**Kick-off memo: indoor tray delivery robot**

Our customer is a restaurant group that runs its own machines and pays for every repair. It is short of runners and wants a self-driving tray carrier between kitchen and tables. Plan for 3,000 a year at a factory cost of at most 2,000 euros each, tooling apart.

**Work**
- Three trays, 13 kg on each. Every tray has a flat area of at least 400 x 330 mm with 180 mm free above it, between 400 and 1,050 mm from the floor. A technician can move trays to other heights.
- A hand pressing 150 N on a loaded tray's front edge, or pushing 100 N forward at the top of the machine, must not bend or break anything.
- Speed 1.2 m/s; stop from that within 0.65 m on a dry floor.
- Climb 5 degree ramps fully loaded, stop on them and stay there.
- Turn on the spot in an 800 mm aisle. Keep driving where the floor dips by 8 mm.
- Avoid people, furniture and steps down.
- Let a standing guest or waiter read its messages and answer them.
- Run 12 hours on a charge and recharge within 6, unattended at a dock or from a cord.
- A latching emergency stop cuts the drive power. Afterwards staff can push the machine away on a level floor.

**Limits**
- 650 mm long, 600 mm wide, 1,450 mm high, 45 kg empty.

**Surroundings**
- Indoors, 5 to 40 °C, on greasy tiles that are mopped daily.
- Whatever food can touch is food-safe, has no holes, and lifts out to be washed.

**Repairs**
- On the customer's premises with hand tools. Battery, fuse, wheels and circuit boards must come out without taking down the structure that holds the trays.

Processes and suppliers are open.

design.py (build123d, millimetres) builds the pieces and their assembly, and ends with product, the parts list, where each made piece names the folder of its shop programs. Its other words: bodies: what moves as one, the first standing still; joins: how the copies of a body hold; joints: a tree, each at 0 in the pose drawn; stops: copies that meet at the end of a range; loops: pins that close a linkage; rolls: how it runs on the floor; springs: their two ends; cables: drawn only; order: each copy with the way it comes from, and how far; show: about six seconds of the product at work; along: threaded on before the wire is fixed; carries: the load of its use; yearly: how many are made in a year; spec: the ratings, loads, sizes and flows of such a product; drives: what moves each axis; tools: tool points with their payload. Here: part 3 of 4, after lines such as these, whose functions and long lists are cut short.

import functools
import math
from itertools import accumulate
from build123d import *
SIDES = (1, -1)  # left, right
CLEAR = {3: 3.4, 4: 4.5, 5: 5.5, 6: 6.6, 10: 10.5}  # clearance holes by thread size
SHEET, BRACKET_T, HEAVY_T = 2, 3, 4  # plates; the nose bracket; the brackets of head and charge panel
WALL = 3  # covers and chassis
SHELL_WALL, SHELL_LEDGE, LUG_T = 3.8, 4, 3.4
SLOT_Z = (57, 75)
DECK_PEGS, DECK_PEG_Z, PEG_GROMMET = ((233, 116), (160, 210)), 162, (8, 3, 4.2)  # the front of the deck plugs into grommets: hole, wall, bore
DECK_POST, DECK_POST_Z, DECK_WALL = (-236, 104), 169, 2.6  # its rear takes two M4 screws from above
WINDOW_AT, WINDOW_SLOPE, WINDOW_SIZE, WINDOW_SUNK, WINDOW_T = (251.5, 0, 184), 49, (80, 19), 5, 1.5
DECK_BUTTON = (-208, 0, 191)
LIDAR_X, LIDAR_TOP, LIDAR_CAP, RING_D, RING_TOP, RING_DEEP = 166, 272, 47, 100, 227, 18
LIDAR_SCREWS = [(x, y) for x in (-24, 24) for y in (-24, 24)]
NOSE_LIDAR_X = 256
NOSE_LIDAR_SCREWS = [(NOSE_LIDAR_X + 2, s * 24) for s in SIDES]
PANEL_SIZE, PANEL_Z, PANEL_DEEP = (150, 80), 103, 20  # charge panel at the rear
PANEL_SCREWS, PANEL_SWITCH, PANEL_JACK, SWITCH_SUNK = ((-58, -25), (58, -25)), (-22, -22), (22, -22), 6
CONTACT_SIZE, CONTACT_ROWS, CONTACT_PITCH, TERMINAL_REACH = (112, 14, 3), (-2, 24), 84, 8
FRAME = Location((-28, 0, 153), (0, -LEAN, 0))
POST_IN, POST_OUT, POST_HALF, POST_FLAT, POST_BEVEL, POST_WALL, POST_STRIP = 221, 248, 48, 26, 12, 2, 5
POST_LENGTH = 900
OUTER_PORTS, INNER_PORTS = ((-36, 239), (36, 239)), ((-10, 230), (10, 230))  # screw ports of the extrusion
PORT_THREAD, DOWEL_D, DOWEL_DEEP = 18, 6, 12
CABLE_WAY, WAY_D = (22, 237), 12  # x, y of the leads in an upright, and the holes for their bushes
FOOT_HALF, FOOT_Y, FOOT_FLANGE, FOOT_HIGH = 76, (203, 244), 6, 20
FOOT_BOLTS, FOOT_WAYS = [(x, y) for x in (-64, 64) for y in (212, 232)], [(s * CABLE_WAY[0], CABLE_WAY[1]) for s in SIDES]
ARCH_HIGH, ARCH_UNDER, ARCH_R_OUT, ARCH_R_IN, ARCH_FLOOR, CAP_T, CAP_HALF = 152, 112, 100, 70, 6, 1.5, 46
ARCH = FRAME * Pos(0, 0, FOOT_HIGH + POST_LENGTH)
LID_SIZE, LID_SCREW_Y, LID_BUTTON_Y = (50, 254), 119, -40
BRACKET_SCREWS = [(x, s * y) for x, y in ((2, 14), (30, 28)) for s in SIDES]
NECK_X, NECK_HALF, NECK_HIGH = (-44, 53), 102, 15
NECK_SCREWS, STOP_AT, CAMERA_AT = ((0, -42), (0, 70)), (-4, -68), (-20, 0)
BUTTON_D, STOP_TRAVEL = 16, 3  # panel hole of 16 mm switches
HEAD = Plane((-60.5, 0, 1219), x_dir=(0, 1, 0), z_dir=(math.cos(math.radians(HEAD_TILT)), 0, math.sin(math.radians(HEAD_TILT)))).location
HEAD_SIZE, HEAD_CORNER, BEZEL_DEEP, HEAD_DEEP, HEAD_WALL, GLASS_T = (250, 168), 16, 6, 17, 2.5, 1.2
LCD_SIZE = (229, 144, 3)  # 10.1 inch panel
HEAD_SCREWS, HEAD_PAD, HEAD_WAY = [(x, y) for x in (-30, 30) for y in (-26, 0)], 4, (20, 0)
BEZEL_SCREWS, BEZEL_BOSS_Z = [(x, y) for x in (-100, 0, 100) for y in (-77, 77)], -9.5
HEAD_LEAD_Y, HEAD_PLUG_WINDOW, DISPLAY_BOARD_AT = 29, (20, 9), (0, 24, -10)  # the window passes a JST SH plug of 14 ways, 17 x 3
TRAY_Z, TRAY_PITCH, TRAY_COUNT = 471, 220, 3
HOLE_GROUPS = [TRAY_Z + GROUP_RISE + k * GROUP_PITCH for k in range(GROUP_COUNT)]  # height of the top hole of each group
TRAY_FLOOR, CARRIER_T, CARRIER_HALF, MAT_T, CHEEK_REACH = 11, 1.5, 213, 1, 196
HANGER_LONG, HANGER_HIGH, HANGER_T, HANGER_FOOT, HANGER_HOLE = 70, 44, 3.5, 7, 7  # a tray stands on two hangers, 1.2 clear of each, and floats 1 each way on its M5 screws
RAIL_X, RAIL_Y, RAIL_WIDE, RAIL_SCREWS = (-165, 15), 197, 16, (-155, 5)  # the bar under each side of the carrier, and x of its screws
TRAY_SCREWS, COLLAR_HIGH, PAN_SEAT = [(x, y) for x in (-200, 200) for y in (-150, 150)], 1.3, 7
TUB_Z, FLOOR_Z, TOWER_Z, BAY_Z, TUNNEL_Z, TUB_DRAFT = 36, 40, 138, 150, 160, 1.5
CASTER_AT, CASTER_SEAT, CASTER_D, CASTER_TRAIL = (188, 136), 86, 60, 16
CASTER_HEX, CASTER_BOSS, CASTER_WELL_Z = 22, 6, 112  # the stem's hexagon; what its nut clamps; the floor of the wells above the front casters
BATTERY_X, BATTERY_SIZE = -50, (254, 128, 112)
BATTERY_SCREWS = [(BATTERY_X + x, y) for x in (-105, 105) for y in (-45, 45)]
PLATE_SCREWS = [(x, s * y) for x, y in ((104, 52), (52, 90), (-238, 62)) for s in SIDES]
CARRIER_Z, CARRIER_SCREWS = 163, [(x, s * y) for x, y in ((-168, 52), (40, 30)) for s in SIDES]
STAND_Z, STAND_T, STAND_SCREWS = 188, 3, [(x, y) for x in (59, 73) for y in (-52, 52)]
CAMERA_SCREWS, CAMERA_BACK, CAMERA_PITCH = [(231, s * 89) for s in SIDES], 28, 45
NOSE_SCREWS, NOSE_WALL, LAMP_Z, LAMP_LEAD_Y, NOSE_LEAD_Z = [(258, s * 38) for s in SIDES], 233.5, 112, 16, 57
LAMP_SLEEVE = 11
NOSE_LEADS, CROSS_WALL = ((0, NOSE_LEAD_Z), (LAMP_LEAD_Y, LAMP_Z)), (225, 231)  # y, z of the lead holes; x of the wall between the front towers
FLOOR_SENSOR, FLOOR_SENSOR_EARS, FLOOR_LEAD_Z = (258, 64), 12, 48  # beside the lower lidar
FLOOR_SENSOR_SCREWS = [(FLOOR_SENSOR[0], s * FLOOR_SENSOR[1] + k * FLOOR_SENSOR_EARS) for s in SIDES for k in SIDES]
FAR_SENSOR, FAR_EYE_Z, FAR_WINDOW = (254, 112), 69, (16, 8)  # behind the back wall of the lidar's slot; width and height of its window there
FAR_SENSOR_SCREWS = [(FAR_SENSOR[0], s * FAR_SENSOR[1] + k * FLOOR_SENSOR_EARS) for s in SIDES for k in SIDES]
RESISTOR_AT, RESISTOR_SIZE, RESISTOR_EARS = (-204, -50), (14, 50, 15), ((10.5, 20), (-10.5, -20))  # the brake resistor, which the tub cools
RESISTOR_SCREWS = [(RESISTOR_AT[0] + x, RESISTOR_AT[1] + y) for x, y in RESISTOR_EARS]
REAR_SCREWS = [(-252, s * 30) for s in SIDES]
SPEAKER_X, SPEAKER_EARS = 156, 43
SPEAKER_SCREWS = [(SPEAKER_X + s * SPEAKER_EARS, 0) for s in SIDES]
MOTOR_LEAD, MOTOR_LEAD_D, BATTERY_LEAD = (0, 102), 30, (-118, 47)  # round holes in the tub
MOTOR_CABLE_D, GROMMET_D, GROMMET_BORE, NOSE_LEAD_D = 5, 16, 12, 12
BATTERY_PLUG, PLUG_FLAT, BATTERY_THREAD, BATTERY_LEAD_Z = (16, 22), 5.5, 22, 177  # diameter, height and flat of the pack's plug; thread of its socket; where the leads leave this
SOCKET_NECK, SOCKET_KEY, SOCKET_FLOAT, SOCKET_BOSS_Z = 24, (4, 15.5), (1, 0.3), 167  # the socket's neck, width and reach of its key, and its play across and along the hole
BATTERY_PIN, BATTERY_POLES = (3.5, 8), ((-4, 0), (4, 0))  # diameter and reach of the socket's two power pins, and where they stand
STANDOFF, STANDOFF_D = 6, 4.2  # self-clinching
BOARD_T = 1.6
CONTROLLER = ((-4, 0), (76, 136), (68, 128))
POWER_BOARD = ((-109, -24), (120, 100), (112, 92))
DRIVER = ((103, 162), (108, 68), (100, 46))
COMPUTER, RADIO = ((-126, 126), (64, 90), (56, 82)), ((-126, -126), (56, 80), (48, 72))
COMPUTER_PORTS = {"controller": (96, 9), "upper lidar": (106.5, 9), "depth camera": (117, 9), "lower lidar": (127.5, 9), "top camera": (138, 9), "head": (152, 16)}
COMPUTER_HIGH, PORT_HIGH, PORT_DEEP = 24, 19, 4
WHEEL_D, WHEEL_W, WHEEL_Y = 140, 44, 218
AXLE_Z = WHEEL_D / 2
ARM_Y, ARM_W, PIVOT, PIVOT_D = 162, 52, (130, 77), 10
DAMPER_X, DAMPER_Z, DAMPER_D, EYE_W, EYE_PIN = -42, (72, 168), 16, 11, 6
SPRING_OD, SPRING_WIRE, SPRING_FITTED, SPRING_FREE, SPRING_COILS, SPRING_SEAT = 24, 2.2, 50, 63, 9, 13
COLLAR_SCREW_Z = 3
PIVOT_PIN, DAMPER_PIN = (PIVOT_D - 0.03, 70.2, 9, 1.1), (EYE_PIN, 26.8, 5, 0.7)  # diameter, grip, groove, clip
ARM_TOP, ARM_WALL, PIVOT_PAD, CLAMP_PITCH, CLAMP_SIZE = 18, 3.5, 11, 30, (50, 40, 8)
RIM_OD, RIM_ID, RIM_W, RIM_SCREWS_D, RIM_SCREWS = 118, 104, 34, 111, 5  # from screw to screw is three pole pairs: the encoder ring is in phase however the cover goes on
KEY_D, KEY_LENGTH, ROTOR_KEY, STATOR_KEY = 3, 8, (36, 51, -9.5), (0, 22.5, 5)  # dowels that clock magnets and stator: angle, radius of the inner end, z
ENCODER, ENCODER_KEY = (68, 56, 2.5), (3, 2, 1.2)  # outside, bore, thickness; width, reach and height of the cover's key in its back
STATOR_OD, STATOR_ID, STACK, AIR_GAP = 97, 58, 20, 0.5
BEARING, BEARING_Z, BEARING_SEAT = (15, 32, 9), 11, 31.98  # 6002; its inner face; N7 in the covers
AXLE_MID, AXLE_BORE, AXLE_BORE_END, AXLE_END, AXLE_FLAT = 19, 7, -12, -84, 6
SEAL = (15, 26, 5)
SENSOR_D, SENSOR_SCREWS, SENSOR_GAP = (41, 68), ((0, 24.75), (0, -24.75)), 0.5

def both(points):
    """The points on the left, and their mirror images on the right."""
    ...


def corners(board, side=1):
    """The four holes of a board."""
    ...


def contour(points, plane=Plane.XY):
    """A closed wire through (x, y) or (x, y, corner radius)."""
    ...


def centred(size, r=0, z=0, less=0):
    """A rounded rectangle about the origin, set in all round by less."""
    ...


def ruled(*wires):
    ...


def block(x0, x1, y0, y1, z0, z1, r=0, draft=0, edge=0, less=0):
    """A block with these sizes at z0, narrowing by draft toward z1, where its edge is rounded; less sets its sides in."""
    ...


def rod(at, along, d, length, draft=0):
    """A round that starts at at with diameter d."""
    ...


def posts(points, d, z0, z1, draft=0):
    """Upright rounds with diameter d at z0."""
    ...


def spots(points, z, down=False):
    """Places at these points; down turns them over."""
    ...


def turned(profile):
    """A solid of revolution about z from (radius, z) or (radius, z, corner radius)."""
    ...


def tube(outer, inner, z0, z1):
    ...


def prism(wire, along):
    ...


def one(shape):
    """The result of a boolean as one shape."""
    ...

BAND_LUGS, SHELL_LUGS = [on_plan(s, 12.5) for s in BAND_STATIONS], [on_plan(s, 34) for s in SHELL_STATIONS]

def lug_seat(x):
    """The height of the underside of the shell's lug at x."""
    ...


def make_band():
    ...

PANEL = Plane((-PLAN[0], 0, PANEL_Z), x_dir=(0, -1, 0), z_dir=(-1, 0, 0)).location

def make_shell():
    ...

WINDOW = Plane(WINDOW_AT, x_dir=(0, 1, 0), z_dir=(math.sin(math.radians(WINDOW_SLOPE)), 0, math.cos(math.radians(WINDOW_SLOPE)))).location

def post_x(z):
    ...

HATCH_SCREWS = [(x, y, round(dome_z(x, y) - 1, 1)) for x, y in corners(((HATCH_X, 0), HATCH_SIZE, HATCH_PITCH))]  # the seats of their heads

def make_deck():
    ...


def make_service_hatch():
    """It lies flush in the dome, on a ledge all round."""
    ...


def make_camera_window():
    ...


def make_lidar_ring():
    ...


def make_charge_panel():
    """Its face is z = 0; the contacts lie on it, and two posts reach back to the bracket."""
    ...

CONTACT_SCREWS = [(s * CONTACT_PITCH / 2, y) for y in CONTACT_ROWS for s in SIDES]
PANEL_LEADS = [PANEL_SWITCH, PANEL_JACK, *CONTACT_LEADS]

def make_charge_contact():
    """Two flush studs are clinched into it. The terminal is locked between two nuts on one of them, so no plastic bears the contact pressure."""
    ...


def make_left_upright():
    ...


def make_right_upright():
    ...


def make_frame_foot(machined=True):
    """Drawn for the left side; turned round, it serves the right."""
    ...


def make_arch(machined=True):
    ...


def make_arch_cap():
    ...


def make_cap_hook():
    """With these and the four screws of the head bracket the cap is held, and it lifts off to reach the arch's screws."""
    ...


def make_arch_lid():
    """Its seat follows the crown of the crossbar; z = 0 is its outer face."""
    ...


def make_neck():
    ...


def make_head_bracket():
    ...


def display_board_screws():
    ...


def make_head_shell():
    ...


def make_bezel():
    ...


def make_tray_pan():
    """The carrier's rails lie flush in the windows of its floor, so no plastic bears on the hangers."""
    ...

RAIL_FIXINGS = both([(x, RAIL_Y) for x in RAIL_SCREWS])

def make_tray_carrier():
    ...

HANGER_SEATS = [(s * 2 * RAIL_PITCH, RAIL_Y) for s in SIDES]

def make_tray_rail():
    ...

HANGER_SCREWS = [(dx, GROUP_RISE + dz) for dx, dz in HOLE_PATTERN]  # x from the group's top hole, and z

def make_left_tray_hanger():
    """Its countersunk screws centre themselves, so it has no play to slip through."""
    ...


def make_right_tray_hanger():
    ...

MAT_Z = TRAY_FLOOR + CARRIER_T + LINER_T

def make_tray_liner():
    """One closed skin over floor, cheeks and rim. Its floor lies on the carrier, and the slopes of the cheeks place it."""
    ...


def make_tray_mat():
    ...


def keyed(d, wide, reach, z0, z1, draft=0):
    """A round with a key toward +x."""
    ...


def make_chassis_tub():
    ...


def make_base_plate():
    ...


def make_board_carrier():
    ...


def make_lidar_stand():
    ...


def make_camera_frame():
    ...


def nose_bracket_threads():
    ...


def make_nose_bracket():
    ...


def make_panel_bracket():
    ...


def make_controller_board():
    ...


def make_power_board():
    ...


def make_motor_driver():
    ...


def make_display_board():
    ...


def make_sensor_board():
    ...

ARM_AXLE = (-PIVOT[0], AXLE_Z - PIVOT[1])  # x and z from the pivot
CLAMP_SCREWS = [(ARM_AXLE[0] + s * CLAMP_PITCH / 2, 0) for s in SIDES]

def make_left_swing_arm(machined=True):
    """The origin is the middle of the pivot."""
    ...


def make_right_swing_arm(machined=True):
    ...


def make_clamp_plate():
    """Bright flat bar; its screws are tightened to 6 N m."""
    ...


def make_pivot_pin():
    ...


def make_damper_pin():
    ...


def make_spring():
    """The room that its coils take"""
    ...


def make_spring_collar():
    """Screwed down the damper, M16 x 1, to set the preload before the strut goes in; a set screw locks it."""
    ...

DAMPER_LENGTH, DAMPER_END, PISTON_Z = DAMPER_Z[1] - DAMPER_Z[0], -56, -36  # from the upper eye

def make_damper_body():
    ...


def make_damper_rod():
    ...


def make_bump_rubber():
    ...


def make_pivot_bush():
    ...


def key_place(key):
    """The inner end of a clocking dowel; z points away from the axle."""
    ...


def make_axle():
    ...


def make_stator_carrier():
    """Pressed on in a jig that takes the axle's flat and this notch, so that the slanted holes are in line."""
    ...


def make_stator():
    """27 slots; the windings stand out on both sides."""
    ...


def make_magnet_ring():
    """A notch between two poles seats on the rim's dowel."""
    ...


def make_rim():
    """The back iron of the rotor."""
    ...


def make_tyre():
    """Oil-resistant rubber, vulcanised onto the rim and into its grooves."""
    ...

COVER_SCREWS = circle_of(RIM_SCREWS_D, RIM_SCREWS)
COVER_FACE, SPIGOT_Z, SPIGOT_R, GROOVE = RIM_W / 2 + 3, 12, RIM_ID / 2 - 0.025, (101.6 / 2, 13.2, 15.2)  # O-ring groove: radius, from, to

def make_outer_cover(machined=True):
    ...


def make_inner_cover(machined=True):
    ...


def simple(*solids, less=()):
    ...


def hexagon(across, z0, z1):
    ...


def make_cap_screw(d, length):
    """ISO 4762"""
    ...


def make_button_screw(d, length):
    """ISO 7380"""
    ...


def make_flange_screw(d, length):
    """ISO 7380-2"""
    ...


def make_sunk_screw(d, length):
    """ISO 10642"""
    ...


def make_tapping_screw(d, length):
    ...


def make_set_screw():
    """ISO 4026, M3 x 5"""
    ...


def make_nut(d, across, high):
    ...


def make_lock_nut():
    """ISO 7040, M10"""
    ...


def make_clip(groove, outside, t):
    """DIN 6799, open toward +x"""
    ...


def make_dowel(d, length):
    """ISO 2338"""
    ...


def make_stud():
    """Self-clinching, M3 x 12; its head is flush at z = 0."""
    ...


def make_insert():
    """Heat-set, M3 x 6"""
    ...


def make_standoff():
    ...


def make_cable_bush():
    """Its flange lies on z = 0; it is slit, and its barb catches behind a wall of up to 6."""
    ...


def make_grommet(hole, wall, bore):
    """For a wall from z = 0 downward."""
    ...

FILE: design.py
def make_inner_ring():
    return simple(tube(20.4, BEARING[0], 0, BEARING[2]))


def make_outer_ring():
    bore, outside, wide = 20.5, *BEARING[1:]
    return simple(turned([(bore / 2, 0.3), (13.3, 0.3), (13.3, 0), (outside / 2, 0), (outside / 2, wide), (13.3, wide), (13.3, wide - 0.3), (bore / 2, wide - 0.3)]))


def make_o_ring():
    return simple(Solid.make_torus(102.5 / 2, 0.75))


def make_axle_seal():
    bore, outside, wide = SEAL
    return simple(turned([(outside / 2, 0), (outside / 2, wide), (bore / 2 + 1, wide), (bore / 2 - 0.1, 1.5), (bore / 2 + 1.5, 1), (bore / 2 + 2.2, wide - 1.2), (outside / 2 - 1.2, wide - 1.2), (outside / 2 - 1.2, 0)]))


def make_lead_seal():
    """Its ribs are squeezed a quarter between the axle's bore and the lead; its tail, below z = 0, eases the bend."""
    r, bore = AXLE_BORE / 2, MOTOR_CABLE_D / 2
    ribs = [p for z in (2, 5) for p in ((r, z), (r + 0.3, z + 0.6), (r, z + 1.8))]
    return simple(turned([(bore, -6), (bore + 0.7, -6), (r + 1, 0), (r, 0), *ribs, (r, 7.5), (r - 0.4, 8), (bore, 8)]))


def make_washer():
    """M3"""
    return simple(tube(7, 3.2, 0, SENSOR_GAP))


def make_ring_terminal():
    return simple(rod((0, 0, 0), (0, 0, 1), 6, 0.8), block(-TERMINAL_REACH, 0, -2, 2, 0, 0.8), rod((-TERMINAL_REACH, 0, 0), (0, 0, 1), 4, 8), less=posts([(0, 0)], 3.2, 0, 1))


def make_encoder_ring():
    """Magnetised in a fixture that takes the notch in its back."""
    (outside, bore, t), (wide, reach, high) = ENCODER, ENCODER_KEY
    return simple(tube(outside, bore, 0, t), less=[block(0, bore / 2 + reach + 0.2, -wide / 2 - 0.03, wide / 2 + 0.03, 0, high + 0.2)])


def make_caster_stem():
    """Casters stand on z = 0 under their swivel, and trail toward -x."""
    z = CASTER_SEAT
    return simple(turned([(0, z - 20), (9, z - 20), (9, z - 16), (6, z - 16), (6, z - 3), (5, z - 3), (5, z + 19), (4, z + 20), (0, z + 20)]), hexagon(CASTER_HEX, z - 3, z))

def make_caster_fork():
    z, r = CASTER_SEAT, CASTER_D / 2
    web = prism(contour([(14, z - 22), (10, r + 4, 10), (-CASTER_TRAIL, r - 20, 14), (-CASTER_TRAIL - 26, r + 6, 14), (-CASTER_TRAIL - 12, z - 22)], Plane.XZ.offset(-5)), (0, -10, 0))
    swivel = turned([(0, z - 24), (15, z - 24, 2), (15, z - 3.1, 2), (6.05, z - 3.1), (6.05, z - 15.95), (9.05, z - 15.95), (9.05, z - 20.02), (0, z - 20.02)])
    return simple(web, swivel, less=[rod((-CASTER_TRAIL, -6, r), (0, 1, 0), 8.1, 12)])


def make_caster_wheel():
    r = CASTER_D / 2
    half = [(4, 5.2), (r - 6, 5.2), (r - 6, 6), (r, 6, 3), (r, 20, 4), (r - 7, 20), (r - 8, 18), (8, 18), (7, 20), (0, 20)]
    return simple(turned(half + [(x, -z, *rest) for x, z, *rest in half[::-1]]))


def plug_section(z, grow=0):
    """The D of the pack's plug; its flat faces +y."""
    r, flat = BATTERY_PLUG[0] / 2 + grow, PLUG_FLAT + grow
    x = math.sqrt(r * r - flat * flat)
    return Wire([Edge.make_three_point_arc((-x, flat, z), (0, -r, z), (x, flat, z)), Edge.make_line((x, flat, z), (-x, flat, z))])


def make_battery():
    x, y, z = BATTERY_SIZE
    lead, top = Pos(BATTERY_LEAD[0] - BATTERY_X, BATTERY_LEAD[1]), z + BATTERY_PLUG[1]
    plug = ruled(plug_section(z), plug_section(top - 1.5), plug_section(top, -1)).cut(*posts(BATTERY_POLES, BATTERY_PIN[0], top, top - BATTERY_PIN[1]))
    return simple(block(-x / 2, x / 2, -y / 2, y / 2, 0, z, 8, 0, 4), lead * one(plug), less=posts([(px - BATTERY_X, py) for px, py in BATTERY_SCREWS], 5, 0, 9))


SOCKET_SHOULDER = SOCKET_BOSS_Z + SOCKET_FLOAT[1] - TUNNEL_Z + WALL


def make_battery_socket():
    """Its flange bears under the tunnel's roof at z = 0, and its nut is tightened on the neck's shoulder, so it stays afloat.
    As the pack is lifted in, the funnel catches the plug from 3 off, and the D guides it for 8 before the pins meet it."""
    r, top = BATTERY_THREAD / 2, BATTERY_LEAD_Z + 5 - TUNNEL_Z + WALL
    floor = TUB_Z + BATTERY_SIZE[2] + BATTERY_PLUG[1] + 0.5 - TUNNEL_Z + WALL
    body = turned([(0, -7), (16, -7), (16, 0), (r, 0), (r, SOCKET_SHOULDER + 5), (r - 1, SOCKET_SHOULDER + 5), (r - 1, top, 2), (0, top)])
    bore = ruled(plug_section(-7, 2.5), plug_section(-4, 0.1), plug_section(floor, 0.1)).cut(*posts(BATTERY_POLES, BATTERY_PIN[0], floor, floor - BATTERY_PIN[1]))
    return simple(body, keyed(SOCKET_NECK, *SOCKET_KEY, 0, SOCKET_SHOULDER), less=[one(bore)])


def make_floor_sensor():
    """It stands on z = 0 over its window, and looks forward and down under the band, through a hollow in its underside."""
    ears = [(0, s * FLOOR_SENSOR_EARS) for s in SIDES]
    hollow = prism(contour([(-7, 0), (-2, 7), (12, 0)], Plane.XZ.offset(-5)), (0, -10, 0))
    return simple(block(-10, 14, -7.5, 7.5, 0, 12, 2, 0, 1), block(-4, 4, -FLOOR_SENSOR_EARS - 4, FLOOR_SENSOR_EARS + 4, 0, 2, 2), less=[hollow, *posts(ears, CLEAR[3], 0, 2)])


def make_far_sensor():
    """It stands on z = 0 and looks forward, slightly down, through a filter as grey as the band."""
    ears, eye = [(0, s * FLOOR_SENSOR_EARS) for s in SIDES], FAR_EYE_Z - FLOOR_Z
    return simple(block(-6, 5, -8, 8, 0, eye + 5, 2, 0, 1), block(-4, 4, -FLOOR_SENSOR_EARS - 4, FLOOR_SENSOR_EARS + 4, 0, 2, 2), less=[block(4.5, 5, -5, 5, eye - 2.5, eye + 2.5), *posts(ears, CLEAR[3], 0, 2)])


def make_brake_resistor():
    """Wirewound, in a finned aluminium case with an ear at two corners and a terminal at each end."""
    x, y, high = RESISTOR_SIZE[0] / 2, RESISTOR_SIZE[1] / 2, RESISTOR_SIZE[2]
    ears = [block(*sorted((0, ex * 1.4)), ey - 5, ey + 5, 0, 2, 1) for ex, ey in RESISTOR_EARS]
    grooves = [block(k - 0.7, k + 0.7, -y, y, high - 2, high) for k in (-4.5, -1.5, 1.5, 4.5)]
    return simple(block(-x, x, -y, y, 0, high), *ears, rod((0, -y - 6, high / 2), (0, 1, 0), 2.5, 2 * y + 12), less=[*grooves, *posts(RESISTOR_EARS, CLEAR[3], 0, 2)])


def make_upper_lidar():
    body, top = RING_TOP - WALL - STAND_Z - STAND_T, LIDAR_TOP - STAND_Z - STAND_T
    cap = turned([(0, body), (LIDAR_CAP / 2, body), (LIDAR_CAP / 2 - 2, top, 2.5), (0, top)])
    return simple(block(-30, 30, -30, 30, 0, body, 4), cap, block(-34, -30, -6, 6, 4, 12), less=posts(LIDAR_SCREWS, 3, 0, 7) + posts(LIDAR_SCREWS, 3, body, body - 7))


def make_lower_lidar():
    top = SLOT_Z[1] - 2 - FLOOR_Z - BRACKET_T
    ears = [(x - NOSE_LIDAR_X, y) for x, y in NOSE_LIDAR_SCREWS]
    return simple(block(-16, 19, -19, 19, 0, 18, 2), block(-3, 7, -28, 28, 0, 3, 2), turned([(0, 18), (17, 18), (16.5, top, 1), (0, top)]), less=posts(ears, CLEAR[3], 0, 3))


def make_depth_camera():
    """Its back is z = 0; two lenses and a projector look along z."""
    deep = CAMERA_BACK - 10
    return simple(prism(centred((92, 26), 12), (0, 0, deep)), less=posts([(x, 0) for x in (-27, 0, 27)], 9, deep - 1, deep) + posts([(s * CAMERA_PITCH / 2, 0) for s in SIDES], 3, 0, 6))


def make_speaker():
    ears = [(x - SPEAKER_X, y) for x, y in SPEAKER_SCREWS]
    cones = [Pos(0, s * 29) * turned([(0, 93), (8, 92), (21, 99), (21, 101), (0, 101)]) for s in SIDES]
    return simple(block(-36, 36, -60, 60, 0, 100, 5, 0, 3), block(-SPEAKER_EARS - 6, SPEAKER_EARS + 6, -8, 8, 0, 3, 4), less=posts(ears, CLEAR[4], 0, 3) + cones)


def make_nose_lamp():
    """Its back is z = 0, where a sleeve takes its lead through the bracket and the wall."""
    return simple(block(-28, 28, -22, 22, 0, 16, 3, 0, 1), block(-40, 40, -5, 5, 0, 3, 2), *posts([(LAMP_LEAD_Y, 0)], 6, 0, -LAMP_SLEEVE), less=posts([(-35, 0), (35, 0)], CLEAR[3], 0, 3))


def module(board, high, *hollows):
    """A cased module with a flange at each end and four corner holes."""
    x, y = board[1][0] / 2, board[1][1] / 2
    return simple(block(-x, x, -y, y, 0, 2, 3), block(-x, x, 9 - y, y - 9, 2, high, 2), less=[*posts(corners(((0, 0), *board[1:])), CLEAR[3], 0, 2), *hollows])


def make_computer():
    (_, middle), x = COMPUTER[0], COMPUTER[1][0] / 2
    grooves = [block(-x, x - 8, k - 1.5, k + 1.5, COMPUTER_HIGH - 6, COMPUTER_HIGH) for k in range(-30, 31, 6)]
    sockets = [block(x - PORT_DEEP, x, y - middle - wide / 2, y - middle + wide / 2, PORT_HIGH - 2.3, PORT_HIGH + 2.3) for y, wide in COMPUTER_PORTS.values()]
    return module(COMPUTER, COMPUTER_HIGH, *grooves, *sockets)


def make_radio():
    return module(RADIO, 12)


def make_push_button():
    """Its panel's face is z = 0."""
    r = BUTTON_D / 2
    return simple(turned([(0, -18), (6, -18), (6, -12), (r, -12), (r, 0), (9.5, 0), (9, 1.6), (6.6, 1.6), (6.5, 2.4), (0, 2.4)]))


def make_top_camera():
    """A fisheye module; its panel's face is z = 0."""
    return simple(turned([(0, -13), (7, -13), (7, 0), (10, 0), (9, 2.5), (6, 2.5), (4, 4, 3), (0, 4)]))


def make_stop_body():
    r = BUTTON_D / 2
    return simple(turned([(0, -30), (7.5, -30), (7.5, -12), (r, -12), (r, 0), (11, 0), (11, 4), (4.05, 4), (4.05, -1), (6, -1), (6, -6.2), (0, -6.2)]))


def make_stop_knob():
    return simple(turned([(0, -3), (5.9, -3), (5.9, -1), (4, -1), (4, 4 + STOP_TRAVEL), (15, 4 + STOP_TRAVEL), (15, 24, 2), (0, 25.5)]))


def make_main_switch():
    rocker = prism(contour([(-8.3, 2), (8.3, 2), (8.3, 5), (0, 3.2), (-8.3, 3)], Plane.XZ.offset(-5)), (0, -10, 0))
    barbs = [prism(contour([(s * 9, -2.6), (s * 10, -2.6), (s * 9, -8)], Plane.XZ.offset(-2)), (0, -4, 0)) for s in SIDES]
    return simple(block(-9.5, 9.5, -6.35, 6.35, -11, 0), block(-10.5, 10.5, -7.5, 7.5, 0, 2), rocker, *barbs, *(block(s * 3.5 - 0.4, s * 3.5 + 0.4, -2.4, 2.4, -17, -11) for s in SIDES))


def make_charge_socket():
    return simple(turned([(0, -13), (3.25, -13), (3.25, -8), (4, -8), (4, 0), (5, 0), (5, 2), (2.8, 2), (2.8, -6), (1, -6), (1, 0), (0, 0)]))


def make_display():
    return simple(prism(centred(HEAD_SIZE, HEAD_CORNER, -GLASS_T, 2.3), (0, 0, GLASS_T)), prism(centred(LCD_SIZE, 1, -GLASS_T), (0, 0, -LCD_SIZE[2])))


# ---------------------------------------------------------------- places

def facing(at, way, x_dir=None):
    return Plane(at, x_dir=x_dir, z_dir=way).location


ARMS = [Pos(PIVOT[0], s * ARM_Y, PIVOT[1]) for s in SIDES]
MOTORS = [facing((0, s * WHEEL_Y, AXLE_Z), (0, s, 0), (0, 0, -1)) for s in SIDES]  # the axle's flat faces down
INWARD = Rot(180, 0, 0)
DAMPERS = [Pos(DAMPER_X, s * ARM_Y, DAMPER_Z[1]) for s in SIDES]
COLLAR_Z = SPRING_SEAT + SPRING_FITTED - DAMPER_LENGTH
PIVOT_PINS = [facing((PIVOT[0], s * (ARM_Y - PIVOT_PIN[1] / 2), PIVOT[1]), (0, -s, 0), (0, 0, -1)) for s in SIDES]  # drawn inward, once the speaker is out
DAMPER_PINS = [facing((DAMPER_X, s * (ARM_Y - DAMPER_PIN[1] / 2), z), (0, -s, 0), (0, 0, way)) for z, way in zip(DAMPER_Z, (1, -1)) for s in SIDES]
CASTERS = [Pos(x * CASTER_AT[0], s * CASTER_AT[1]) for x in SIDES for s in SIDES]
FEET = [FRAME, FRAME * Rot(0, 0, 180)]
BOARD_Z, DRIVER_Z, MODULE_Z = CARRIER_Z + SHEET + STANDOFF, BAY_Z + 5, TOWER_Z + 4
DRIVERS = [Pos(DRIVER[0][0], s * DRIVER[0][1], DRIVER_Z) * Rot(0, 0, 90 - 90 * s) for s in SIDES]
CAMERA = WINDOW * Pos(0, 0, -CAMERA_BACK)
LAMP = facing((NOSE_WALL + BRACKET_T, 0, LAMP_Z), (1, 0, 0), (0, 1, 0))
CAP = ARCH * Pos(0, 0, ARCH_HIGH - CAP_T)
NECK = ARCH * Pos(0, 0, ARCH_HIGH)
STOP = NECK * Pos(*STOP_AT, NECK_HIGH)
LID = ARCH * Pos(0, 0, ARCH_UNDER - WALL)
BUSHES = [place * p for place, z in ((FRAME, FOOT_HIGH), (ARCH, ARCH_FLOOR)) for p in spots(both([CABLE_WAY]), z)]
BASE_SCREW, PAN_SCREW, TRAY_SCREW = (4, 10), (3, 5), (5, 16)  # flanged: diameter, length
TRAYS = [Pos(0, 0, TRAY_Z + k * TRAY_PITCH) for k in range(TRAY_COUNT)]
HANGERS = [Pos(post_x(HOLE_GROUPS[0] + k * TRAY_PITCH), 0) * tray for k, tray in enumerate(TRAYS)]
BATTERY_SOCKET = Pos(*BATTERY_LEAD, TUNNEL_Z - WALL)


if __name__ == "__main__":
    axle, carrier, stator, sensor, rim, magnets, tyre = make_axle(), make_stator_carrier(), make_stator(), make_sensor_board(), make_rim(), make_magnet_ring(), make_tyre()
    outer_cover, inner_cover, inner_ring, outer_ring, o_ring, seal, encoder = make_outer_cover(), make_inner_cover(), make_inner_ring(), make_outer_ring(), make_o_ring(), make_axle_seal(), make_encoder_ring()
    bush, clamp, pivot_pin, damper_pin, pivot_clip, damper_clip = make_pivot_bush(), make_clamp_plate(), make_pivot_pin(), make_damper_pin(), make_clip(9, 18.5, 1.1), make_clip(5, 11, 0.7)
    damper, piston, bump, spring, collar, set_screw = make_damper_body(), make_damper_rod(), make_bump_rubber(), make_spring(), make_spring_collar(), make_set_screw()
    stem, fork, twin_wheel, lock_nut = make_caster_stem(), make_caster_fork(), make_caster_wheel(), make_lock_nut()
    driver, standoff, contact, foot, dowel, button = make_motor_driver(), make_standoff(), make_charge_contact(), make_frame_foot(), make_dowel(DOWEL_D, 16), make_push_button()
    pan, tray_carrier, mat, cable_bush, grommet = make_tray_pan(), make_tray_carrier(), make_tray_mat(), make_cable_bush(), make_grommet(MOTOR_LEAD_D, WALL, MOTOR_CABLE_D)
    washer, lead_seal, terminal, lead_grommet = make_washer(), make_lead_seal(), make_ring_terminal(), make_grommet(GROMMET_D, HEAVY_T, GROMMET_BORE)
    m3x6, m3x8, m4x8, m4x10, m4x12, m5x10, m6x16, clamp_screw = (make_button_screw(*size) for size in ((3, 6), (3, 8), (4, 8), (4, 10), (4, 12), (5, 10), (6, 16), (6, 20)))
    m6x20, sunk6, sunk8, stud, m3_nut, panel_nut = make_cap_screw(6, 20), make_sunk_screw(3, 6), make_sunk_screw(3, 8), make_stud(), make_nut(3, 5.5, 2.4), make_nut(BUTTON_D, 19, 3)
    base_screw, pan_screw, tray_screw, neck_screw, small_screw = make_flange_screw(*BASE_SCREW), make_flange_screw(*PAN_SCREW), make_flange_screw(*TRAY_SCREW), make_tapping_screw(3.5, 9.5), make_tapping_screw(2.2, 6.5)
    key, insert, floor_sensor, far_sensor, hook, peg_grommet = make_dowel(KEY_D, KEY_LENGTH), make_insert(), make_floor_sensor(), make_far_sensor(), make_cap_hook(), make_grommet(*PEG_GROMMET)
    rail, liner, left_hanger, right_hanger, hanger_screw = make_tray_rail(), make_tray_liner(), make_left_tray_hanger(), make_right_tray_hanger(), make_sunk_screw(4, 10)
    assembly = Compound(children=[
        Location() * make_chassis_tub(),  # Chassis tub-1
        Pos(0, 0, TUB_Z - SHEET) * make_base_plate(),  # Base plate-1
        *[p * m5x10 for p in spots(PLATE_SCREWS, TUB_Z - SHEET, True)],  # Plate screw
        Pos(BATTERY_X, 0, TUB_Z) * make_battery(),  # Battery-1
        *[p * m5x10 for p in spots(BATTERY_SCREWS, TUB_Z - SHEET, True)],  # Battery screw
        BATTERY_SOCKET * make_battery_socket(),  # Battery socket-1
        BATTERY_SOCKET * Pos(0, 0, SOCKET_SHOULDER) * make_nut(BATTERY_THREAD, 30, 4),  # Battery socket nut-1
        *[p * axle for p in MOTORS],  # Axle
        *[p * carrier for p in MOTORS],  # Stator carrier
        *[p * stator for p in MOTORS],  # Stator
        *[p * key_place(STATOR_KEY) * key for p in MOTORS],  # Stator dowel
        *[p * key_place(ROTOR_KEY) * key for p in MOTORS],  # Rotor dowel
        *[p * q * washer for p in MOTORS for q in spots(SENSOR_SCREWS, -STACK / 2, True)],  # Sensor washer
        *[p * INWARD * Pos(0, 0, STACK / 2 + SENSOR_GAP) * sensor for p in MOTORS],  # Sensor board
        *[p * q * m3x6 for p in MOTORS for q in spots(SENSOR_SCREWS, -STACK / 2 - SENSOR_GAP - BOARD_T, True)],  # Sensor screw
        *[p * q * Pos(0, 0, BEARING_Z) * inner_ring for p in MOTORS for q in (Location(), INWARD)],  # Bearing inner ring
        *[p * q * Pos(0, 0, BEARING_Z) * outer_ring for p in MOTORS for q in (Location(), INWARD)],  # Bearing outer ring
        *[p * rim for p in MOTORS],  # Rim
        *[p * magnets for p in MOTORS],  # Rotor magnets
        *[p * tyre for p in MOTORS],  # Tyre
        *[p * outer_cover for p in MOTORS],  # Outer cover
        *[p * INWARD * inner_cover for p in MOTORS],  # Inner cover
        *[p * q * Pos(0, 0, sum(GROOVE[1:]) / 2) * o_ring for p in MOTORS for q in (Location(), INWARD)],  # Cover O-ring
        *[p * INWARD * Pos(0, 0, BEARING_Z + BEARING[2] + 3) * seal for p in MOTORS],  # Axle seal
        *[p * Pos(0, 0, AXLE_END) * lead_seal for p in MOTORS],  # Lead seal
        *[p * Pos(0, 0, -RIM_W / 2) * encoder for p in MOTORS],  # Encoder ring
        *[p * q * r * m3x8 for p in MOTORS for q in (Location(), INWARD) for r in spots(COVER_SCREWS, COVER_FACE)],  # Cover screw
        ARMS[0] * make_left_swing_arm(),  # Left swing arm-1
        ARMS[1] * make_right_swing_arm(),  # Right swing arm-1
        *[p * facing((0, s * ARM_W / 2, 0), (0, s, 0)) * bush for p in ARMS for s in SIDES],  # Pivot bush
        *[p * Pos(ARM_AXLE[0], 0, ARM_AXLE[1] - AXLE_FLAT - CLAMP_SIZE[2]) * clamp for p in ARMS],  # Clamp plate
        *[p * q * clamp_screw for p in ARMS for q in spots(CLAMP_SCREWS, ARM_AXLE[1] - AXLE_FLAT - CLAMP_SIZE[2], True)],  # Clamp screw
        *[p * pivot_pin for p in PIVOT_PINS],  # Pivot pin
        *[p * Pos(0, 0, -PIVOT_PIN[1] - PIVOT_PIN[3]) * pivot_clip for p in PIVOT_PINS],  # Pivot clip
        *[p * damper for p in DAMPERS],  # Damper body
        *[p * piston for p in DAMPERS],  # Damper rod
        *[p * bump for p in DAMPERS],  # Bump rubber
        *[p * Pos(0, 0, COLLAR_Z - SPRING_FITTED) * spring for p in DAMPERS],  # Spring
        *[p * Pos(0, 0, COLLAR_Z) * collar for p in DAMPERS],  # Spring collar
        *[p * facing((DAMPER_D / 2 + 5, 0, COLLAR_Z + COLLAR_SCREW_Z), (1, 0, 0)) * set_screw for p in DAMPERS],  # Collar screw
        *[p * damper_pin for p in DAMPER_PINS],  # Damper pin
        *[p * Pos(0, 0, -DAMPER_PIN[1] - DAMPER_PIN[3]) * damper_clip for p in DAMPER_PINS],  # Damper clip
        *[p * stem for p in CASTERS],  # Caster stem
        *[p * fork for p in CASTERS],  # Caster fork
        *[p * facing((-CASTER_TRAIL, 0, CASTER_D / 2), (0, 1, 0)) * twin_wheel for p in CASTERS],  # Caster wheel
        *[p * Pos(0, 0, CASTER_SEAT + CASTER_BOSS) * lock_nut for p in CASTERS],  # Caster nut
        *[p * grommet for p in spots(both([MOTOR_LEAD]), BAY_Z)],  # Grommet
        Pos(SPEAKER_X, 0, FLOOR_Z) * make_speaker(),  # Speaker-1
        *[p * m4x10 for p in spots(SPEAKER_SCREWS, FLOOR_Z + 3)],  # Speaker screw
        Pos(0, 0, FLOOR_Z) * make_nose_bracket(),  # Nose bracket-1
        facing((NOSE_WALL + BRACKET_T, *NOSE_LEADS[0]), (1, 0, 0)) * make_grommet(NOSE_LEAD_D, BRACKET_T, 3.5),  # Nose grommet-1
        Pos(0, 0, FLOOR_Z) * make_panel_bracket(),  # Panel bracket-1
        *[p * lead_grommet for p in (*(PANEL * q for q in spots(PANEL_LEADS, -PANEL_DEEP)), NECK * Pos(*HEAD_WAY, HEAVY_T))],  # Lead grommet
        *[p * m4x10 for p in spots(NOSE_SCREWS, FLOOR_Z + BRACKET_T) + spots(REAR_SCREWS, FLOOR_Z + HEAVY_T)],  # Bracket screw
        Pos(NOSE_LIDAR_X, 0, FLOOR_Z + BRACKET_T) * make_lower_lidar(),  # Lower lidar-1
        *[p * m3x6 for p in spots(NOSE_LIDAR_SCREWS, FLOOR_Z + BRACKET_T + 3)],  # Lower lidar screw
        *[p * floor_sensor for p in spots(both([FLOOR_SENSOR]), FLOOR_Z)],  # Floor sensor
        *[p * far_sensor for p in spots(both([FAR_SENSOR]), FLOOR_Z)],  # Far floor sensor
        *[p * m3x8 for p in spots(FLOOR_SENSOR_SCREWS + FAR_SENSOR_SCREWS, FLOOR_Z + 2)],  # Floor sensor screw
        Pos(*RESISTOR_AT, TOWER_Z) * make_brake_resistor(),  # Brake resistor-1
        *[p * m3x8 for p in spots(RESISTOR_SCREWS, TOWER_Z + 2)],  # Resistor screw
        LAMP * make_nose_lamp(),  # Nose lamp-1
        *[LAMP * Pos(at[1], 0, 3) * m3x6 for at, _ in nose_bracket_threads()[2:]],  # Lamp screw
        Pos(0, 0, TOWER_Z + 3) * make_camera_frame(),  # Camera frame-1
        *[p * m4x8 for p in spots(CAMERA_SCREWS, TOWER_Z + 3 + SHEET)],  # Camera frame screw
        CAMERA * make_depth_camera(),  # Depth camera-1
        *[CAMERA * p * m3x6 for p in spots([(s * CAMERA_PITCH / 2, 0) for s in SIDES], -SHEET, True)],  # Camera screw
        Pos(0, 0, STAND_Z) * make_lidar_stand(),  # Lidar stand-1
        *[p * m4x8 for p in spots(STAND_SCREWS, STAND_Z + STAND_T)],  # Stand screw
        Pos(LIDAR_X, 0, STAND_Z + STAND_T) * make_upper_lidar(),  # Upper lidar-1
        *[Pos(LIDAR_X, 0) * p * m3x8 for p in spots(LIDAR_SCREWS, STAND_Z, True)],  # Upper lidar screw
        Pos(0, 0, CARRIER_Z) * make_board_carrier(),  # Board carrier-1
        *[p * m4x8 for p in spots(CARRIER_SCREWS, CARRIER_Z + SHEET)],  # Carrier screw
        *[p * standoff for p in spots(corners(CONTROLLER) + corners(POWER_BOARD), CARRIER_Z)],  # Standoff
        Pos(*CONTROLLER[0], BOARD_Z) * make_controller_board(),  # Controller board-1
        Pos(*POWER_BOARD[0], BOARD_Z) * make_power_board(),  # Power board-1
        *[p * driver for p in DRIVERS],  # Motor driver
        Pos(*COMPUTER[0], MODULE_Z) * make_computer(),  # Computer-1
        Pos(*RADIO[0], MODULE_Z) * make_radio(),  # Radio module-1
        *[p * m3x6 for p in spots(corners(CONTROLLER) + corners(POWER_BOARD), BOARD_Z + BOARD_T) + spots(corners(DRIVER) + corners(DRIVER, -1), DRIVER_Z + BOARD_T) + spots(corners(COMPUTER) + corners(RADIO), MODULE_Z + 2)],  # Board screw
        Location() * make_band(),  # Band-1
        *[p * base_screw for p in spots(both(BAND_LUGS), FLOOR_Z + WALL)],  # Band screw
        Location() * make_shell(),  # Shell-1
        *[Pos(*p, lug_seat(p[0]) + LUG_T) * base_screw for p in both(SHELL_LUGS)],  # Shell screw
        PANEL * make_charge_panel(),  # Charge panel-1
        *[PANEL * p * m3x6 for p in spots(PANEL_SCREWS, 2.5 - PANEL_DEEP)],  # Panel screw
        *[PANEL * Pos(0, y) * contact for y in CONTACT_ROWS],  # Charge contact
        *[PANEL * p * stud for p in spots(CONTACT_SCREWS, CONTACT_SIZE[2], True)],  # Contact stud
        *[PANEL * p * washer for p in spots(CONTACT_SCREWS, -2.5, True)],  # Contact washer
        *[PANEL * p * m3_nut for p in spots(CONTACT_SCREWS, -3, True) + spots(CONTACT_SCREWS[::2], -6.2, True)],  # Contact nut
        *[PANEL * p * terminal for p in spots(CONTACT_SCREWS[::2], -5.4, True)],  # Contact terminal
        PANEL * Pos(*PANEL_SWITCH, -SWITCH_SUNK) * make_main_switch(),  # Main switch-1
        PANEL * Pos(*PANEL_JACK) * make_charge_socket(),  # Charge socket-1
        PANEL * Pos(*PANEL_JACK, -2.5) * INWARD * make_nut(8, 11, 2),  # Socket nut-1
        Location() * make_deck(),  # Deck-1
        *[p * peg_grommet for p in spots(both(DECK_PEGS), DECK_PEG_Z)],  # Deck grommet
        *[p * base_screw for p in spots(both([DECK_POST]), DECK_POST_Z + DECK_WALL)],  # Deck screw
        *[Pos(x, y, z - WALL) * insert for x, y, z in HATCH_SCREWS],  # Deck insert
        Location() * make_service_hatch(),  # Service hatch-1
        *[Pos(*p) * m3x8 for p in HATCH_SCREWS],  # Hatch screw
        WINDOW * Pos(0, 0, -WINDOW_SUNK) * make_camera_window(),  # Camera window-1
        Pos(*DECK_BUTTON) * button,  # Power button-1
        Pos(LIDAR_X, 0, RING_TOP) * make_lidar_ring(),  # Lidar ring-1
        *[Pos(LIDAR_X, 0) * p * sunk8 for p in spots(LIDAR_SCREWS, RING_TOP)],  # Ring screw
        *[p * foot for p in FEET],  # Frame foot
        *[FRAME * p * m6x16 for p in spots(both(FOOT_BOLTS), FOOT_FLANGE)],  # Foot bolt
        FRAME * Pos(0, 0, FOOT_HIGH) * make_left_upright(),  # Left upright-1
        FRAME * Pos(0, 0, FOOT_HIGH) * make_right_upright(),  # Right upright-1
        *[p * q * m6x20 for p in FEET for q in spots(OUTER_PORTS + INNER_PORTS, FOOT_HIGH - 6, True)],  # Upright screw
        *[p * Pos(*q, FOOT_HIGH + POST_LENGTH - 10.5) * dowel for p in FEET for q in INNER_PORTS],  # Arch dowel
        ARCH * make_arch(),  # Arch-1
        *[ARCH * p * m6x20 for p in spots(both(OUTER_PORTS), ARCH_FLOOR)],  # Arch screw
        *[p * cable_bush for p in BUSHES],  # Cable bush
        CAP * make_arch_cap(),  # Arch cap-1
        *[ARCH * Rot(0, 0, turn) * hook for turn in (0, 180)],  # Cap hook
        NECK * make_head_bracket(),  # Head bracket-1
        *[NECK * p * m4x12 for p in spots(BRACKET_SCREWS, HEAVY_T)],  # Head bracket screw
        NECK * make_neck(),  # Neck-1
        *[CAP * p * neck_screw for p in spots(NECK_SCREWS, 0, True)],  # Neck screw
        STOP * make_stop_body(),  # Stop switch-1
        STOP * make_stop_knob(),  # Stop knob-1
        NECK * Pos(*CAMERA_AT, NECK_HIGH) * make_top_camera(),  # Top camera-1

        LID * make_arch_lid(),  # Arch lid-1
        *[LID * p * sunk6 for p in spots([(0, s * LID_SCREW_Y) for s in SIDES], 0, True)],  # Lid screw
        LID * Pos(0, LID_BUTTON_Y) * INWARD * button,  # Start button-1
        *[p * panel_nut for p in (Pos(*DECK_BUTTON) * Pos(0, 0, -2.6) * INWARD, STOP * Pos(0, 0, -2.5) * INWARD, LID * Pos(0, LID_BUTTON_Y, WALL - 0.3))],  # Button nut
        HEAD * make_head_shell(),  # Head shell-1
        *[HEAD * p * m4x8 for p in spots(HEAD_SCREWS, HEAD_PAD - HEAD_DEEP)],  # Head screw
        HEAD * Pos(*DISPLAY_BOARD_AT) * make_display_board(),  # Display board-1
        *[HEAD * p * small_screw for p in spots(display_board_screws(), DISPLAY_BOARD_AT[2] + BOARD_T)],  # Display board screw
        HEAD * make_bezel(),  # Bezel-1
        *[HEAD * p * small_screw for p in spots(BEZEL_SCREWS, BEZEL_BOSS_Z - 2, True)],  # Bezel screw
        HEAD * make_display(),  # Touch display-1
        *[p * pan for p in TRAYS],  # Tray pan
        *[p * Pos(0, 0, TRAY_FLOOR) * tray_carrier for p in TRAYS],  # Tray carrier
        *[p * q * pan_screw for p in TRAYS for q in spots(TRAY_SCREWS, PAN_SEAT, True)],  # Pan screw
        *[p * Pos(0, s * RAIL_Y) * rail for p in TRAYS for s in SIDES],  # Tray rail
        *[p * q * m4x10 for p in TRAYS for q in spots(RAIL_FIXINGS, TRAY_FLOOR + CARRIER_T)],  # Rail screw
        *[p * liner for p in TRAYS],  # Tray liner
        *[p * Pos(0, 0, MAT_Z) * mat for p in TRAYS],  # Tray mat
        *[p * left_hanger for p in HANGERS],  # Left tray hanger
        *[p * right_hanger for p in HANGERS],  # Right tray hanger
        *[p * facing((x, s * (POST_IN - HANGER_T), z), (0, -s, 0)) * hanger_screw for p in HANGERS for s in SIDES for x, z in HANGER_SCREWS],  # Hanger screw
        *[p * q * tray_screw for p in HANGERS for q in spots(both(HANGER_SEATS), -HANGER_FOOT, True)],  # Tray screw
    ])


# ---------------------------------------------------------------- the product

def point(place, *at):
    return [round(v, 3) for v in (place * Pos(*at)).position]


def heading(place, *way):
    return [round(v, 5) for v in (place * Pos(*way)).position - place.position]


def copies(name, first, last=None):
    return [f"{name}-{k}" for k in range(first, (last or first) + 1)]


def own(name, count, k):
    """The count copies that belong to unit k (0, 1, ...)."""
    return copies(name, k * count + 1, (k + 1) * count)


def put(names, way=None, travel=25, **more):
    step = {"put": [names] if isinstance(names, str) else names, **more}
    return {**step, "from": list(way), "travel": travel} if way else step


def group(name, way, travel, *steps):
    return [{"group": name, "steps": [s for step in steps for s in (step if isinstance(step, list) else [step])]}, put("@" + name, way, travel)]


def made(name, material, finish):
    return name, {"folder": name.lower().replace(" ", "_"), "material": material, "finish": finish}


def bought(name, what, finish, material, grams, *threads, **more):
    return name, {"bought": what, "finish": finish, "material": material, "grams": grams, **({"threads": list(threads)} if threads else {}), **more}


def thread(male, d, pitch, start, end):
    return {"male": male, "d": d, "pitch": pitch, "from": list(start), "to": list(end)}


UP, DOWN, AHEAD, BEHIND = (0, 0, 1), (0, 0, -1), (1, 0, 0), (-1, 0, 0)
ALONG, BACK_ALONG, FACE = heading(FRAME, 0, 0, 1), heading(FRAME, 0, 0, -1), heading(HEAD, 0, 0, 1)
NAMES, CASTER_NAMES = ("left", "right"), ("front left", "front right", "rear left", "rear right")
WHITE, DARK, CAST = "#f2f3f5", "#33323f", "aluminium A380"
DAMPER = "coil-over oil damper, 96 between eyes, stroke 26, body M16x1"
MOTOR = "frameless outer-rotor BLDC motor 97 x 20, 27 slots, 30 poles, 24 V 150 W, 0.6 Nm/A, 0.5 ohm, 15 A peak, keyed"
CASTER = "twin-wheel swivel caster 60 mm, 40 kg, ball-bearing swivel, PU tread, stem M10"
STOP_BUTTON = "emergency stop button 16 mm, latching, twist release, 2 NC contacts 24 V 3 A"
BUTTON_THREAD = thread(True, BUTTON_D, 1, (0, 0, 0), (0, 0, -12))
# The machine screws of the motors, the suspension, the frame and the trays have a locking patch.
STANDARD = {
    "ISO7380 M3x6": ["Lamp screw", "Panel screw", "Lower lidar screw", "Sensor screw", "Camera screw", "Board screw"], "ISO7380 M3x8": ["Cover screw", "Upper lidar screw", "Floor sensor screw", "Resistor screw", "Hatch screw"],
    "ISO7380 M4x8": ["Head screw", "Camera frame screw", "Stand screw", "Carrier screw"], "NYLON M3": ["Sensor washer"],
    "ISO7380 M4x10": ["Speaker screw", "Bracket screw", "Rail screw"], "ISO7380 M4x12": ["Head bracket screw"], "ISO7380 M5x10": ["Plate screw", "Battery screw"], "ISO7380 M6x16": ["Foot bolt"], "ISO7380 M6x20": ["Clamp screw"],
    "ISO4762 M6x20": ["Upright screw", "Arch screw"], "ISO10642 M3x6": ["Lid screw"], "ISO10642 M3x8": ["Ring screw"], "ISO10642 M4x10": ["Hanger screw"], "STUD M3x12": ["Contact stud"], "ISO7089 M3": ["Contact washer"], "ISO4026 M3x5": ["Collar screw"],
    "INSERT M3x6": ["Deck insert"], "TAPPING 3.5x9.5": ["Neck screw"], "TAPPING 2.2x6.5": ["Display board screw", "Bezel screw"], "ISO4032 M3": ["Contact nut"], "ISO7040 M10": ["Caster nut"],
    "DIN6799 9": ["Pivot clip"], "DIN6799 5": ["Damper clip"], "ISO2338 6x16": ["Arch dowel"], "ISO2338 3x8": ["Stator dowel", "Rotor dowel"], "STANDOFF M3x8": ["Standoff"], "BEARING 6002": ["Bearing inner ring", "Bearing outer ring"],
    "ORING 101x1.5": ["Cover O-ring"], "SWITCH rocker": ["Main switch"], "JACK 5.5x2.1": ["Charge socket"]}
PIECES = dict([
    *(made(name, CAST, "aluminium") for name in ("Chassis tub", "Frame foot", "Left swing arm", "Right swing arm")),
    *(made(name, CAST, "#3a3a40 paint") for name in ("Outer cover", "Inner cover")),
    made("Arch", CAST, WHITE + " paint"), made("Arch cap", "aluminium 5052-H32", WHITE + " paint"), made("Cap hook", "aluminium 6063-T6", "aluminium"),
    *(made(name, "aluminium 6063-T6", WHITE + " paint") for name in ("Left upright", "Right upright")),
    *(made(name, "PC-ABS", WHITE + " plastic") for name in ("Shell", "Neck", "Arch lid", "Head shell")),
    *(made(name, "PC-ABS", "#45454e plastic") for name in ("Deck", "Service hatch", "Lidar ring", "Bezel")),
    made("Band", "PC-ABS", "#c3c4cf plastic"), made("Charge panel", "PC-ABS V0", "#45454e plastic"), made("Camera window", "acrylic", "#1c1e30 plastic"),
    made("Tray pan", "PC-ABS", DARK + " plastic"), made("Tray carrier", "aluminium 5052-H32", "aluminium"), made("Tray mat", "silicone", "#3b3a48 rubber"),
    made("Tray liner", "PP", DARK + " plastic"), *(made(name, "aluminium 6063-T6", "black anodised aluminium") for name in ("Tray rail", "Left tray hanger", "Right tray hanger")),
    *(made(name, "steel DC01", "zinc steel") for name in ("Base plate", "Nose bracket")),
    *(made(name, "mild steel S235", "zinc steel") for name in ("Panel bracket", "Clamp plate")), made("Head bracket", "mild steel S235", WHITE + " paint"),
    *(made(name, "aluminium 5052-H32", "aluminium") for name in ("Board carrier", "Lidar stand", "Camera frame")),
    made("Charge contact", "brass C260", "nickel"), made("Axle", "steel C45", "steel"), made("Rim", "mild steel S235", "blackened steel"), made("Tyre", "rubber NBR", "#26262a rubber"),
    *(made(name, "aluminium 6061-T6", "aluminium") for name in ("Stator carrier", "Spring collar")),
    *(made(name, "cold-heading steel C10C", "zinc steel") for name in ("Pivot pin", "Damper pin")), made("Spring", "spring steel", "blackened steel"),
    *(made(name, "FR4", "green") for name in ("Controller board", "Power board", "Motor driver", "Sensor board", "Display board")),
    bought("Stator", MOTOR, "copper", "electrical steel M270-35A", 800),
    bought("Rotor magnets", MOTOR, "nickel", "steel", 145),  # 30 sintered NdFeB blocks
    bought("Encoder ring", "plastic-bonded NdFeB ring magnet 68 x 56 x 2.5, 30 poles on its face, keyed", "black plastic", "PA6", 15),
    bought("Axle seal", "shaft seal DIN 3760 A 15 x 26 x 5", "black rubber", "rubber NBR", 2),
    bought("Pivot bush", "flanged polymer plain bush 10 x 12 x 6", "#d8c860 plastic", "acetal (POM)", 1),
    bought("Cable bush", "slit snap-in cable bush for a 12 mm hole, bore 10", "black plastic", "PA6", 0.3), bought("Grommet", "split grommet for a 30 mm hole, wall 3, grips a 5 mm lead", "black rubber", "rubber NBR", 6),
    bought("Lead grommet", "open grommet for a 16 mm hole, wall 4, bore 12", "black rubber", "rubber NBR", 1),
    bought("Nose grommet", "split grommet for a 12 mm hole, wall 3, bore 3.5", "black rubber", "rubber NBR", 1),
    bought("Lead seal", "ribbed cable seal for a 7 mm bore and a 5 mm lead", "black rubber", "silicone", 0.4), bought("Contact terminal", "crimp ring terminal M3, bent, 1.5 mm2", "nickel", "copper", 0.6),
    bought("Damper body", DAMPER, "black paint", "steel", 45, thread(True, DAMPER_D, 1, (0, 0, -10), (0, 0, DAMPER_END))),
    bought("Damper rod", DAMPER, "chrome", "steel", 35), bought("Bump rubber", DAMPER, "black rubber", "polyurethane rubber 90 A", 2),
    bought("Caster stem", CASTER, "zinc steel", "steel", 60, thread(True, 10, 1.5, (0, 0, CASTER_SEAT), (0, 0, CASTER_SEAT + 20))),
    bought("Caster fork", CASTER, "black paint", "zinc", 170), bought("Caster wheel", CASTER, "#222226 plastic", "PA6", 110),
    bought("Battery", "LiFePO4 battery pack 25.6 V 20 Ah, 30 A, with BMS protection, thermistor, CAN fuel gauge and on-off input", "#2c4f9e paint", "aluminium", 5000,
           *(thread(False, 5, 0.8, (x - BATTERY_X, y, 0), (x - BATTERY_X, y, 9)) for x, y in BATTERY_SCREWS)),
    bought("Battery socket", "floating blind-mate battery socket M22, keyed and polarised, 2 x 40 A and 5 signal pins", "black plastic", "PBT-GF30 V0", 24,
           thread(True, BATTERY_THREAD, 1.5, (0, 0, SOCKET_SHOULDER), (0, 0, SOCKET_SHOULDER + 5))),
    bought("Battery socket nut", "panel nut M22x1.5", "black plastic", "PA6", 2, thread(False, BATTERY_THREAD, 1.5, (0, 0, 0), (0, 0, 4))),
    bought("Floor sensor", "multi-zone time-of-flight cliff sensor, serial, 5 V 0.3 W", "#2b2238 plastic", "PC", 6),
    bought("Far floor sensor", "multi-zone time-of-flight sensor, 45 degree field, 2 m, 60 Hz, CAN, 5 V 0.4 W", "#c3c4cf plastic", "PC", 8),
    bought("Brake resistor", "aluminium-housed wirewound resistor 8.2 ohm 50 W", "#c9a94a paint", "aluminium", 30),
    bought("Deck grommet", "open grommet for an 8 mm hole, wall 3, bore 4.2", "black rubber", "rubber NBR", 0.5),
    *(bought(name, f"flanged button screw ISO 7380-2 M{d}x{length}, 10.9", "blackened steel", "steel", grams, thread(True, d, pitch, (0, 0, 0), (0, 0, -length)))
      for name, (d, length), pitch, grams in (*((f"{cover} screw", BASE_SCREW, 0.7, 1.4) for cover in ("Band", "Shell", "Deck")), ("Pan screw", PAN_SCREW, 0.5, 0.5), ("Tray screw", TRAY_SCREW, 0.8, 3.3))),
    bought("Upper lidar", "360 degree time-of-flight lidar, 25 m, 12 V 3 W", "#2b2238 plastic", "PC", 190,
           *(thread(False, 3, 0.5, (*p, z), (*p, z + way * 7)) for p in LIDAR_SCREWS for z, way in ((0, 1), (RING_TOP - WALL - STAND_Z - STAND_T, -1)))),
    bought("Lower lidar", "compact time-of-flight lidar, 12 m, 5 V 1 W", "#2b2238 plastic", "PC", 45),
    bought("Depth camera", "stereo depth camera module, USB 5 V 2 W", "black plastic", "aluminium", 75, *(thread(False, 3, 0.5, (s * CAMERA_PITCH / 2, 0, 0), (s * CAMERA_PITCH / 2, 0, 6)) for s in SIDES)),
    bought("Top camera", "fisheye positioning camera module, USB 5 V 1 W", "black plastic", "PC", 12),
    bought("Speaker", "enclosed twin speaker 4 ohm 5 W", "black plastic", "ABS", 480), bought("Nose lamp", "LED backlight box 5 V 0.5 W", "#bcd8ee plastic", "PC", 35),
    bought("Computer", "ARM navigation computer with heat sink case, 12 V 12 W", "aluminium", "aluminium", 230),
    bought("Radio module", "4G, Wi-Fi and LoRa module with antennas, USB 5 V 2 W", "black plastic", "ABS", 70),
    bought("Touch display", "10.1 inch LCD with bonded touch glass, 3.3 V logic, LED backlight, 3 W", "#3a3a44 paint", "glass", 330),
    bought("Stop switch", STOP_BUTTON, WHITE + " plastic", "PA6", 18, BUTTON_THREAD), bought("Stop knob", STOP_BUTTON, "#d23a3a plastic", "PA6", 8),
    bought("Power button", "flat push button 16 mm, 24 V 1 A, black", "#45454e plastic", "PA6", 8, BUTTON_THREAD),
    bought("Start button", "flat push button 16 mm, 24 V 1 A, red", "#d23a3a plastic", "PA6", 8, BUTTON_THREAD),
    bought("Button nut", "panel nut M16x1", "black plastic", "PA6", 1, thread(False, BUTTON_D, 1, (0, 0, 0), (0, 0, 3))),
    bought("Socket nut", "panel nut M8x1", "nickel", "brass", 1, thread(False, 8, 1, (0, 0, 0), (0, 0, 2))),
    *((name, {"bought": size}) for size, names in STANDARD.items() for name in names)])
PIECES["Spring collar"]["threads"] = [thread(False, DAMPER_D, 1, (0, 0, -3), (0, 0, 6))]
PIECES["Ring screw"]["finish"] = PIECES["Hatch screw"]["finish"] = "blackened steel"
PIECES["Contact stud"]["finish"] = PIECES["Contact nut"]["finish"] = "nickel"  # they carry the charging current

BODIES, JOINTS, JOINS, STOPS, LOOPS, SPRINGS, DRIVES, ORDER = {"frame": ["Chassis tub-1"]}, [], [], [], [], [], [], [put("Chassis tub-1")]
